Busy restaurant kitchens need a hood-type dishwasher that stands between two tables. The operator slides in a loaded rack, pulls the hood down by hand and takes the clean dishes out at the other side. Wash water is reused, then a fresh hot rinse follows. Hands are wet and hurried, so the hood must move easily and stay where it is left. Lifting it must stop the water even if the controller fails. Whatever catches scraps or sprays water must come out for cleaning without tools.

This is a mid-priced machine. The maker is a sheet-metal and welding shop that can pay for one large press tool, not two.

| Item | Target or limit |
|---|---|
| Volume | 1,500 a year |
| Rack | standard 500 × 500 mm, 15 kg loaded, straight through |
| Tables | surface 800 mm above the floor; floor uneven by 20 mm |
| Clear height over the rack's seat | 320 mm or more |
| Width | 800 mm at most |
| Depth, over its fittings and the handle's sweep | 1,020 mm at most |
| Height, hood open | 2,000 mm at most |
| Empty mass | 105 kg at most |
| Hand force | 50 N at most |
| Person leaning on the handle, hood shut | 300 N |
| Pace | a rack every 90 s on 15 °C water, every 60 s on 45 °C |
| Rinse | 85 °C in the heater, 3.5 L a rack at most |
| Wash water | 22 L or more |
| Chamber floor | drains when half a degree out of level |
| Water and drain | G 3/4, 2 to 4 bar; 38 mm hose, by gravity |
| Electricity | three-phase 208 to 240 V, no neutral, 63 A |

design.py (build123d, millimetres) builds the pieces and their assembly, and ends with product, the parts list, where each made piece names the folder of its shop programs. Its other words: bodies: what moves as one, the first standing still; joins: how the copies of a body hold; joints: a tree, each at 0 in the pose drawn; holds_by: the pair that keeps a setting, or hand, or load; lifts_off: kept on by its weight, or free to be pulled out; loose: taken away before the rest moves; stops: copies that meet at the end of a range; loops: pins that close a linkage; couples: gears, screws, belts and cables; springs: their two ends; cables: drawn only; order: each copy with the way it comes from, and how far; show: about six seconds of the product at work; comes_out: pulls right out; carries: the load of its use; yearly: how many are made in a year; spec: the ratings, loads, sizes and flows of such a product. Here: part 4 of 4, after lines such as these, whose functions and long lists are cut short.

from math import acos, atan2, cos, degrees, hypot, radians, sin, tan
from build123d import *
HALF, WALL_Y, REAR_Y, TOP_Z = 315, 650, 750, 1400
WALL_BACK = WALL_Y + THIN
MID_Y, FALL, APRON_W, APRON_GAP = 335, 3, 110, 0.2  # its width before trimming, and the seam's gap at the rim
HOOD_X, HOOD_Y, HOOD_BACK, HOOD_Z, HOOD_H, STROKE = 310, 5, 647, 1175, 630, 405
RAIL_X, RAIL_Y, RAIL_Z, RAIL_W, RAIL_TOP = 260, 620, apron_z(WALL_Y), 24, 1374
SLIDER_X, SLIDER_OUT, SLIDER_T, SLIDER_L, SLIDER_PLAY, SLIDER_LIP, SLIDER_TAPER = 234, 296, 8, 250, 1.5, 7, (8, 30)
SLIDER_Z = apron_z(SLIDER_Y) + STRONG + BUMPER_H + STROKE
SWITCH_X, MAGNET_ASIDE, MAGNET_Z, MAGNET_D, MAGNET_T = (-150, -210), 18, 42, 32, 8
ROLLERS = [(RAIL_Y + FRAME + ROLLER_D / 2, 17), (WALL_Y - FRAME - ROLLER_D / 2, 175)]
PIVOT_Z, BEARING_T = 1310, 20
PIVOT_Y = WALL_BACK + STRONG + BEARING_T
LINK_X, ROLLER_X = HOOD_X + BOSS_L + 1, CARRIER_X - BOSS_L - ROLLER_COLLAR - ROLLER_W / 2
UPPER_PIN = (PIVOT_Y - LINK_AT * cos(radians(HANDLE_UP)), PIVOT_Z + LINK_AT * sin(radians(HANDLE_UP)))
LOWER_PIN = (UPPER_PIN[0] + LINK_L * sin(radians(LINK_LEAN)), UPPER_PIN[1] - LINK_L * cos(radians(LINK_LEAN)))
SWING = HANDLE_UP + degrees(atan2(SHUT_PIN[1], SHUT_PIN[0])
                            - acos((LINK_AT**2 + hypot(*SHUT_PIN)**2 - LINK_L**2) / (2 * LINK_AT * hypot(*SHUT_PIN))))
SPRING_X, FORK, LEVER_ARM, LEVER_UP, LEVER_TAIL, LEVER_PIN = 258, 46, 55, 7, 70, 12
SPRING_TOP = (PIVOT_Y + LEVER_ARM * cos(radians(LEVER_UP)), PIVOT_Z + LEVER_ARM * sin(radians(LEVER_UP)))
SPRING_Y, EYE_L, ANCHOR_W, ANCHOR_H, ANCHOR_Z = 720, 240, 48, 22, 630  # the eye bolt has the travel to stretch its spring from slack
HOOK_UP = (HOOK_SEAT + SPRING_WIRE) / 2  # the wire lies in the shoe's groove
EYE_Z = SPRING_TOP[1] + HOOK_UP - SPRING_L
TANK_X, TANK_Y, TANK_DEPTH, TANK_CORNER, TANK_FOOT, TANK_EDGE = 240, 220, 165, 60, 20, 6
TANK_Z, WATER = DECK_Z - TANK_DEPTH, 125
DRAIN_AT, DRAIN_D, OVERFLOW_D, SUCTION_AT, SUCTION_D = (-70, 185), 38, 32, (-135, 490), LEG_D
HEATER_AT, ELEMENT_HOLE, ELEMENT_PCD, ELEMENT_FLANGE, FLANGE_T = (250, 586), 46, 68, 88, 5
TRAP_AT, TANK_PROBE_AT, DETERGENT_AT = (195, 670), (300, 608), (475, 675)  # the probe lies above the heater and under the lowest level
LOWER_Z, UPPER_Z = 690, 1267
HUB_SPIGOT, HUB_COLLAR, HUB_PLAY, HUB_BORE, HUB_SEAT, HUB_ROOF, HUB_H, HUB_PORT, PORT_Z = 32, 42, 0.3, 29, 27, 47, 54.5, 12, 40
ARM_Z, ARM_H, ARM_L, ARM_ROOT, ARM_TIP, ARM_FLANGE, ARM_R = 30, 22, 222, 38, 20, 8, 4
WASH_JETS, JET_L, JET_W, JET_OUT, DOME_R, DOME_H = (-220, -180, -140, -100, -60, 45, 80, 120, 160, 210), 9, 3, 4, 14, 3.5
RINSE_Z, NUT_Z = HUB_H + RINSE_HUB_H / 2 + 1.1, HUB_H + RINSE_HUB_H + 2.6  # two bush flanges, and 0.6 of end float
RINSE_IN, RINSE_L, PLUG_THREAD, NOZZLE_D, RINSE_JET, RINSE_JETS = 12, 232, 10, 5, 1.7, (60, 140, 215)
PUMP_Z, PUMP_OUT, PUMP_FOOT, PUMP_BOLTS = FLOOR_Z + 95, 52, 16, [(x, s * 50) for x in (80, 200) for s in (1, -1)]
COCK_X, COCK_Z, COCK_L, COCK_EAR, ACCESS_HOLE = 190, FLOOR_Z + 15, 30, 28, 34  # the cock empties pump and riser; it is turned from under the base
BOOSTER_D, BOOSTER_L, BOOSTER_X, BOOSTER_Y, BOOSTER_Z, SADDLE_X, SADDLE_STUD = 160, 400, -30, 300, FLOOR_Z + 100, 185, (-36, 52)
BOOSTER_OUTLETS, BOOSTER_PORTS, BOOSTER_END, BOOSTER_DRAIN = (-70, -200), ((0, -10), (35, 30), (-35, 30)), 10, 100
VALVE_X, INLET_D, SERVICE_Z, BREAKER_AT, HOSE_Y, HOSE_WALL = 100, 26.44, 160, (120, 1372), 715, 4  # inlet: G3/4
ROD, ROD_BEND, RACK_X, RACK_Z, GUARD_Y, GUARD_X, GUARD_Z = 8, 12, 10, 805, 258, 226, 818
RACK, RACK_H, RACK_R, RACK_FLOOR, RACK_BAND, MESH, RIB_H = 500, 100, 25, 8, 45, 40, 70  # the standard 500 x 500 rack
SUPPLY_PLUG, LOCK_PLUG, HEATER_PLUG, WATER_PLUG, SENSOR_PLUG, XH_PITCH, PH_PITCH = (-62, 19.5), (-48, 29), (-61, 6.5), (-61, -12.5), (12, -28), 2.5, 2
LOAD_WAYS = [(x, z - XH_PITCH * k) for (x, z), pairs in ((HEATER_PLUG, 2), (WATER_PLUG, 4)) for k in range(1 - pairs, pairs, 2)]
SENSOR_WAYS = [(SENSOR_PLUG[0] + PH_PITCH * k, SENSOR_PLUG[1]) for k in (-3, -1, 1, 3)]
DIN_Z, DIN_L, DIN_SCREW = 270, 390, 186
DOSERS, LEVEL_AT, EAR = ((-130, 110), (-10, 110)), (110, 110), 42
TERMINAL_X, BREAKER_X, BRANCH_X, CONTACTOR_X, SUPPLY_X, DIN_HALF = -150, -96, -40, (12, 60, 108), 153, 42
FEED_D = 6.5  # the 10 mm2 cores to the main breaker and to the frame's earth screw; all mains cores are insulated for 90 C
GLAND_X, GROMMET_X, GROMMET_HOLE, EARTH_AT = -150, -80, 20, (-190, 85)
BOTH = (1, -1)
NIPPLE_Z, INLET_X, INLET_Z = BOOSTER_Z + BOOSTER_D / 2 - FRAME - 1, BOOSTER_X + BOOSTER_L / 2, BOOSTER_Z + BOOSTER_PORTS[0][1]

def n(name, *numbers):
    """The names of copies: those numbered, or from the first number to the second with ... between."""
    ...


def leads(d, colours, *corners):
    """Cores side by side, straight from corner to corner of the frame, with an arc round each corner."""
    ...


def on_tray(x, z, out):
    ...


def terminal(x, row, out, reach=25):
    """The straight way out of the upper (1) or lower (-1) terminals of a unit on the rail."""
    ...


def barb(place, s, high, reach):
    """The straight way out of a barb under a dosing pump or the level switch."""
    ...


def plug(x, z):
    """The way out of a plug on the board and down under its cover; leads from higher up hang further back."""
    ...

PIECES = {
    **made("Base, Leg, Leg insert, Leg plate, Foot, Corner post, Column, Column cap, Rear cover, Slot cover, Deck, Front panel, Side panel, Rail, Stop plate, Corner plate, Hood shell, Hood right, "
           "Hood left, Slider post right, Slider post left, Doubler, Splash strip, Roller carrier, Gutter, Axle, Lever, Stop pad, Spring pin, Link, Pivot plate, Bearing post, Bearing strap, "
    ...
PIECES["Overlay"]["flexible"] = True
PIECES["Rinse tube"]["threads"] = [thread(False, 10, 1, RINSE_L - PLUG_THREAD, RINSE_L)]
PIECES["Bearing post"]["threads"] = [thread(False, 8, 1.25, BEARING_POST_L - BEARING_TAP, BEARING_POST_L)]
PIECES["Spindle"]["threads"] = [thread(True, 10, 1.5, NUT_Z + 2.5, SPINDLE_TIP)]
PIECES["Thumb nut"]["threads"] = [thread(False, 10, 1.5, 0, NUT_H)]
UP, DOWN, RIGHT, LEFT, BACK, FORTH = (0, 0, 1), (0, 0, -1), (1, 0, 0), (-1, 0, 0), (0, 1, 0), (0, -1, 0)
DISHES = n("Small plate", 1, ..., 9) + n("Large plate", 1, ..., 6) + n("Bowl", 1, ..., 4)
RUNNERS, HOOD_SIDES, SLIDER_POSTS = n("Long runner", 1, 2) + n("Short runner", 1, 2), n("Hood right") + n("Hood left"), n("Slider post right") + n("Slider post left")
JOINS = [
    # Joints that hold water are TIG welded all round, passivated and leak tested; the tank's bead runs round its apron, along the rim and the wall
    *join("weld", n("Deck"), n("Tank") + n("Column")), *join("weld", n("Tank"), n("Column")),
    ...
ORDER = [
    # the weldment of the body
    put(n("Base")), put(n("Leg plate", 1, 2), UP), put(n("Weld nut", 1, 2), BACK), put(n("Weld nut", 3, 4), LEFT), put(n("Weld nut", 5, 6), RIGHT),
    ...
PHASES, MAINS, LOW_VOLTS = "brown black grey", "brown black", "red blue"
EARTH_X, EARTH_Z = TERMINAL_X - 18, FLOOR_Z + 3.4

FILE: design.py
TANK_PROBE_END, TRAP_END, DETERGENT_END = [[(TANK_X + x, *port) for x in (far, 22)] for far, port in ((35, TANK_PROBE_AT), (55, TRAP_AT), (55, DETERGENT_AT))]
BOOSTER_PROBE_END, RINSE_AID_END = [[(INLET_X + x, BOOSTER_Y + y, BOOSTER_Z + z) for x in (110, 32)] for y, z in BOOSTER_PORTS[1:]]

# for the tank heater, the booster and the pump: size, cores, the way out of the contactor, the earth's way out of the terminal block, and the run
POWER_RUNS = [(4, MAINS, terminal(CONTACTOR_X[0], 1, 48, 42), terminal(EARTH_X, 1, 30, 42), [(-165, 85, 486), (-272, 120, 505), *[(-272, HEATER_AT[0], z) for z in (505, HEATER_AT[1] - 24)]]),
              (5, PHASES, terminal(CONTACTOR_X[1], 1, 62, 42), terminal(EARTH_X, 1, 22, 24), [(-160, 72, 475), (-265, 120, 400), *[(-265, BOOSTER_Y, BOOSTER_Z + z) for z in (90, 24)]]),
              (4, PHASES, terminal(CONTACTOR_X[2], 1, 50, 42), terminal(EARTH_X, 1, 8, 50), [(283, 85, 490), (283, 200, 370), (283, SUCTION_AT[1], 370), *[(150, SUCTION_AT[1], z) for z in (370, PUMP_Z + 100)]])]
CABLES = [
    *leads(20, "black", *[(GLAND_X, REAR_Y + y, SERVICE_Z) for y in (90, -80)], (-285, 480, 146), (-285, 105, 146), (-185, 40, 245), *terminal(TERMINAL_X, -1, 22, 55)[::-1]),
    *leads(FEED_D, "green", *terminal(EARTH_X, -1, 14, 50), (-126, 120, 270), (-126, EARTH_AT[1], EARTH_Z), (EARTH_AT[0] + 20, EARTH_AT[1], EARTH_Z)),
    *leads(FEED_D, PHASES, *terminal(TERMINAL_X, 1, 22, 30), *terminal(BREAKER_X, 1, 22, 30)[::-1]),
    *leads(5, PHASES, *terminal(BREAKER_X, -1, 16), *terminal(CONTACTOR_X[1], -1, 16)[::-1]),
    *leads(5, PHASES, *terminal(BREAKER_X, -1, 44), *[terminal(BRANCH_X, row, 88)[1] for row in (-1, 1)], *terminal(BRANCH_X, 1, 30)[::-1]),
    *[core for x, out in zip(CONTACTOR_X[::2], (30, 42)) for core in leads(4, PHASES, *terminal(BRANCH_X, -1, out), *terminal(x, -1, out)[::-1])],
    *leads(4, MAINS, *terminal(BRANCH_X, -1, 52), *terminal(SUPPLY_X, -1, 52)[::-1]),
    *[core for d, colours, start, earth, run in POWER_RUNS for core in leads(d, colours, *start, *run)],
    *[core for d, colours, start, earth, run in POWER_RUNS for core in leads(d, "green", *earth, *[(x - 2 * d, y - 2 * d, z) for x, y, z in run])],
    *leads(4, "green", *terminal(EARTH_X, -1, 7, 40), *terminal(SUPPLY_X + 12, -1, 7, 40)[::-1]),
    *leads(2, LOW_VOLTS, *terminal(SUPPLY_X, 1, 65), (200, 36, 470), *plug(*SUPPLY_PLUG)[::-1]),
    *[core for x, place in zip(CONTACTOR_X, LOAD_WAYS) for core in leads(2, LOW_VOLTS, *plug(*place), on_tray(x, DIN_Z + 90, 108), *[on_tray(x, DIN_Z + z, 78) for z in (45, 22)])],
    *[core for (x, z), place in zip(DOSERS, LOAD_WAYS[4:]) for core in leads(2, LOW_VOLTS, *plug(*place), on_tray(x, DIN_Z - 60, 112), *[on_tray(x, z + up, 50) for up in (50, 30)])],
    *leads(2, LOW_VOLTS, *plug(*LOAD_WAYS[3]), (250, 45, 520), (303, 65, 490), (303, 300, 280), (280, 480, 175), (230, REAR_Y - 70, SERVICE_Z), (VALVE_X + 17, REAR_Y - 70, SERVICE_Z)),
    *leads(2, LOW_VOLTS, *plug(*SENSOR_WAYS[2]), on_tray(LEVEL_AT[0], DIN_Z, 110), *[on_tray(*LEVEL_AT, out) for out in (70, 35)]),
    *leads(2, LOW_VOLTS, *plug(*SENSOR_WAYS[0]), (275, 70, 545), *TANK_PROBE_END),
    *leads(2, LOW_VOLTS, *plug(*SENSOR_WAYS[1]), (266, 50, 530), (268, 200, 480), *BOOSTER_PROBE_END),
    # one hood switch tells the controller; the other breaks the 24 V of the pump's contactor, the inlet valve and the dosing pumps
    *[core for x, place, z in zip(SWITCH_X, (SENSOR_WAYS[3], LOCK_PLUG), (520, 526)) for core in leads(
        2, LOW_VOLTS, *plug(*place), (-225, 60, z), (-240, 670, z - 40), (x - 18, 670, 640), *[(x - 18, y, SLIDER_Z + MAGNET_Z - STROKE) for y in (670, WALL_BACK + 6)])],
    *leads(6, "white", *barb(LEVEL_AT, 1, 35, 30), (235, 85, 175), (295, 85, 260), *TRAP_END),
    *leads(6, "white", *barb(DOSERS[1], 1, 70, 40), (280, 75, 162), (295, 280, 300), *DETERGENT_END),
    *leads(6, "white", *barb(DOSERS[0], 1, 70, 50), (270, 65, 152), (285, 190, 190), *RINSE_AID_END),
    *[core for s, doser in zip(BOTH, DOSERS) for core in leads(6, "white", *barb(doser, -1, 70, 40 - 4 * s), (-165 + 4 * s, 75 + 4 * s, 162 + 4 * s), (-165 + 4 * s, 220, 138), (-150 + 4 * s, 600, 138),
                                                               *[(GROMMET_X + 3 * s, REAR_Y + y, SERVICE_Z) for y in (-40, 60)])],
]

product = {
    "name": "hood-type commercial dishwasher",
    "yearly": 1500,
    "pieces": PIECES,
    "bodies": {
        "frame": n("Base"),
        "handle": n("Handle") + n("Axle") + n("Lever", 1, ..., 4) + n("Stop pad", 1, ..., 4) + n("Spring pin", 1, 2) + n("Hook shoe", 1, 2)
        + n("Link boss", 1, 3) + n("Shoulder screw", 1, 3),
        "rack": n("Rack") + DISHES,
        "right link": n("Link", 1) + n("Link bush", 1, 2),
        "left link": n("Link", 2) + n("Link bush", 3, 4),
        "hood": n("Hood shell") + HOOD_SIDES + SLIDER_POSTS + n("Doubler", 1, 2) + n("Corner plate", 3, 4) + n("Link boss", 2, 4) + n("Shoulder screw", 2, 4) + n("Slider", 1, 2)
        + n("Slider screw", 1, ..., 6) + n("Washer", 1, ..., 4) + n("Lock nut", 1, ..., 4) + n("Splash strip") + n("Weld nut", 17, 18) + n("Stud", 11, 12)
        + n("Hood magnet", 1, 2) + n("Flange nut", 20, 21) + n("Roller carrier", 1, 2) + n("Roller boss", 1, ..., 4) + n("Roller stud", 1, ..., 4),
        **{f"roller {k}": n("Roller", k) for k in range(1, 5)},
        "cock handle": n("Cock handle"),
        **{f"{where} wash arm": n("Wash arm", k) + n("Wash arm floor", k) + n("Inner bush", k) + n("Outer bush", k) for k, where in ((1, "lower"), (2, "upper"))},
        **{f"{where} rinse arm": n("Rinse hub", k) + n("Rinse tube", 2 * k - 1, 2 * k) + n("End plug", 2 * k - 1, 2 * k) + n("Inner rinse bush", k) + n("Outer rinse bush", k)
           + n("Nozzle", 6 * k - 5, ..., 6 * k) for k, where in ((1, "lower"), (2, "upper"))},
    },
    "joins": JOINS,
    "joints": [
        {"name": "handle", "type": "hinge", "on": "frame", "moves": "handle", "at": (0, PIVOT_Y, PIVOT_Z), "axis": RIGHT, "range": [0, SWING]},
        {"name": "hood", "type": "slide", "on": "frame", "moves": "hood", "at": (0, RAIL_Y, SLIDER_Z + SLIDER_L / 2), "axis": DOWN, "range": [0, STROKE]},
        *[{"name": f"roller {k}", "type": "hinge", "on": "hood", "moves": f"roller {k}", "at": (s * ROLLER_X, y, HOOD_Z + z), "axis": RIGHT}
          for k, (s, (y, z)) in enumerate([(s, roller) for s in BOTH for roller in ROLLERS], 1)],
        {"name": "drain cock", "type": "hinge", "on": "frame", "moves": "cock handle", "at": (COCK_X, DRAIN_AT[1], COCK_Z), "axis": UP, "range": [0, 90],
         "holds_by": ["Cock handle-1", "Drain cock-1"]},
        {"name": "rack", "type": "slide", "on": "frame", "moves": "rack", "at": (RACK_X, MID_Y, RACK_Z), "axis": RIGHT, "range": [-RACK - 70, RACK + 50],
         "comes_out": True, "lifts_off": True, "loose": True},  # it lies between the guard rails with 8 mm of room, and stays in as the hood shuts
        # the links have no range of their own: the hood turns them through 57 degrees
        *[{"name": f"{hand} link", "type": "hinge", "on": "handle", "moves": f"{hand} link", "at": (s * LINK_X, *UPPER_PIN), "axis": RIGHT} for hand, s in (("right", 1), ("left", -1))],
        # the jets turn the arms; for cleaning, an arm lifts off once its thumb nut is undone
        *[{"name": f"{where} {kind}", "type": "hinge", "on": "frame", "moves": f"{where} {kind} arm", "at": (0, MID_Y, z + s * high), "axis": UP}
          for where, z, s in (("lower", LOWER_Z, 1), ("upper", UPPER_Z, -1)) for kind, high in (("wash", PORT_Z), ("rinse", RINSE_Z))],
    ],
    "loops": [{"between": [f"{hand} link", "hood"], "at": (s * LINK_X, *LOWER_PIN), "axis": RIGHT} for hand, s in (("right", 1), ("left", -1))],
    "couples": [{"follows": f"roller {k}", "drive": "hood", "between": [f"Roller-{k}", f"Rail-{(k + 1) // 2}"], "friction": True} for k in range(1, 5)],
    "stops": [{"joint": "handle", "at": 0, "between": ["Stop pad-2", "Bumper-4"]}, {"joint": "handle", "at": SWING, "between": ["Slider-1", "Bumper-1"]},
              {"joint": "handle", "at": SWING, "between": ["Corner plate-3", "Bumper-7"]}],
    # the springs hold the hood open and its weight holds it shut; an upper hook swivels with its shoe, and so pulls through the pin's middle
    "springs": [{"copy": f"Spring-{k}", "from": ["frame", (s * SPRING_X, SPRING_Y, EYE_Z - HOOK_UP)], "to": ["handle", (s * SPRING_X, *SPRING_TOP)]}
                for k, s in enumerate(BOTH, 1)],
    "cables": CABLES,
    "carries": [{"on": n("Rack"), "newtons": 150}],
    "spec": {"size": [725, None, None], "volts": 230, "watts": 15860, "mates": [["Inlet valve-1", "G3/4"]],
             "hot": {"Tank heater-1": 110, "Booster element-1": 120},  # sheaths under water at 60 and 85 C
             "work": [{"drive": "handle", "by": "arm", "out": "hood", "travel": STROKE}],
             "loads": [{"in": "Booster shell-1", "bar": 4}],
             "flows": [{"of": "water", "bar": 0.6, "in": (*SUCTION_AT, TANK_Z), "out": (WASH_JETS[-1], MID_Y, UPPER_Z - ARM_Z - ARM_H + 3), "bore": 10},
                       {"of": "water", "bar": 4, "in": (VALVE_X, REAR_Y + 15, SERVICE_Z), "out": (0, MID_Y + RINSE_IN + RINSE_JETS[-1], UPPER_Z - RINSE_Z), "bore": 3}]},
    "order": ORDER,
    "show": [{"move": {"handle": SWING}, "seconds": 1.3}, {"light": True, "seconds": 0.3},
             {"move": {"lower wash": -720, "upper wash": 720}, "seconds": 0.8, "steady": True},
             {"move": {"lower rinse": -360, "upper rinse": 360}, "seconds": 0.6, "steady": True},
             {"move": {"handle": 0, "lower rinse": -720, "upper rinse": 720}, "seconds": 1.4},
             {"move": {"rack": 220}, "seconds": 0.9}, {"move": {"rack": 0}, "seconds": 0.9}],
}
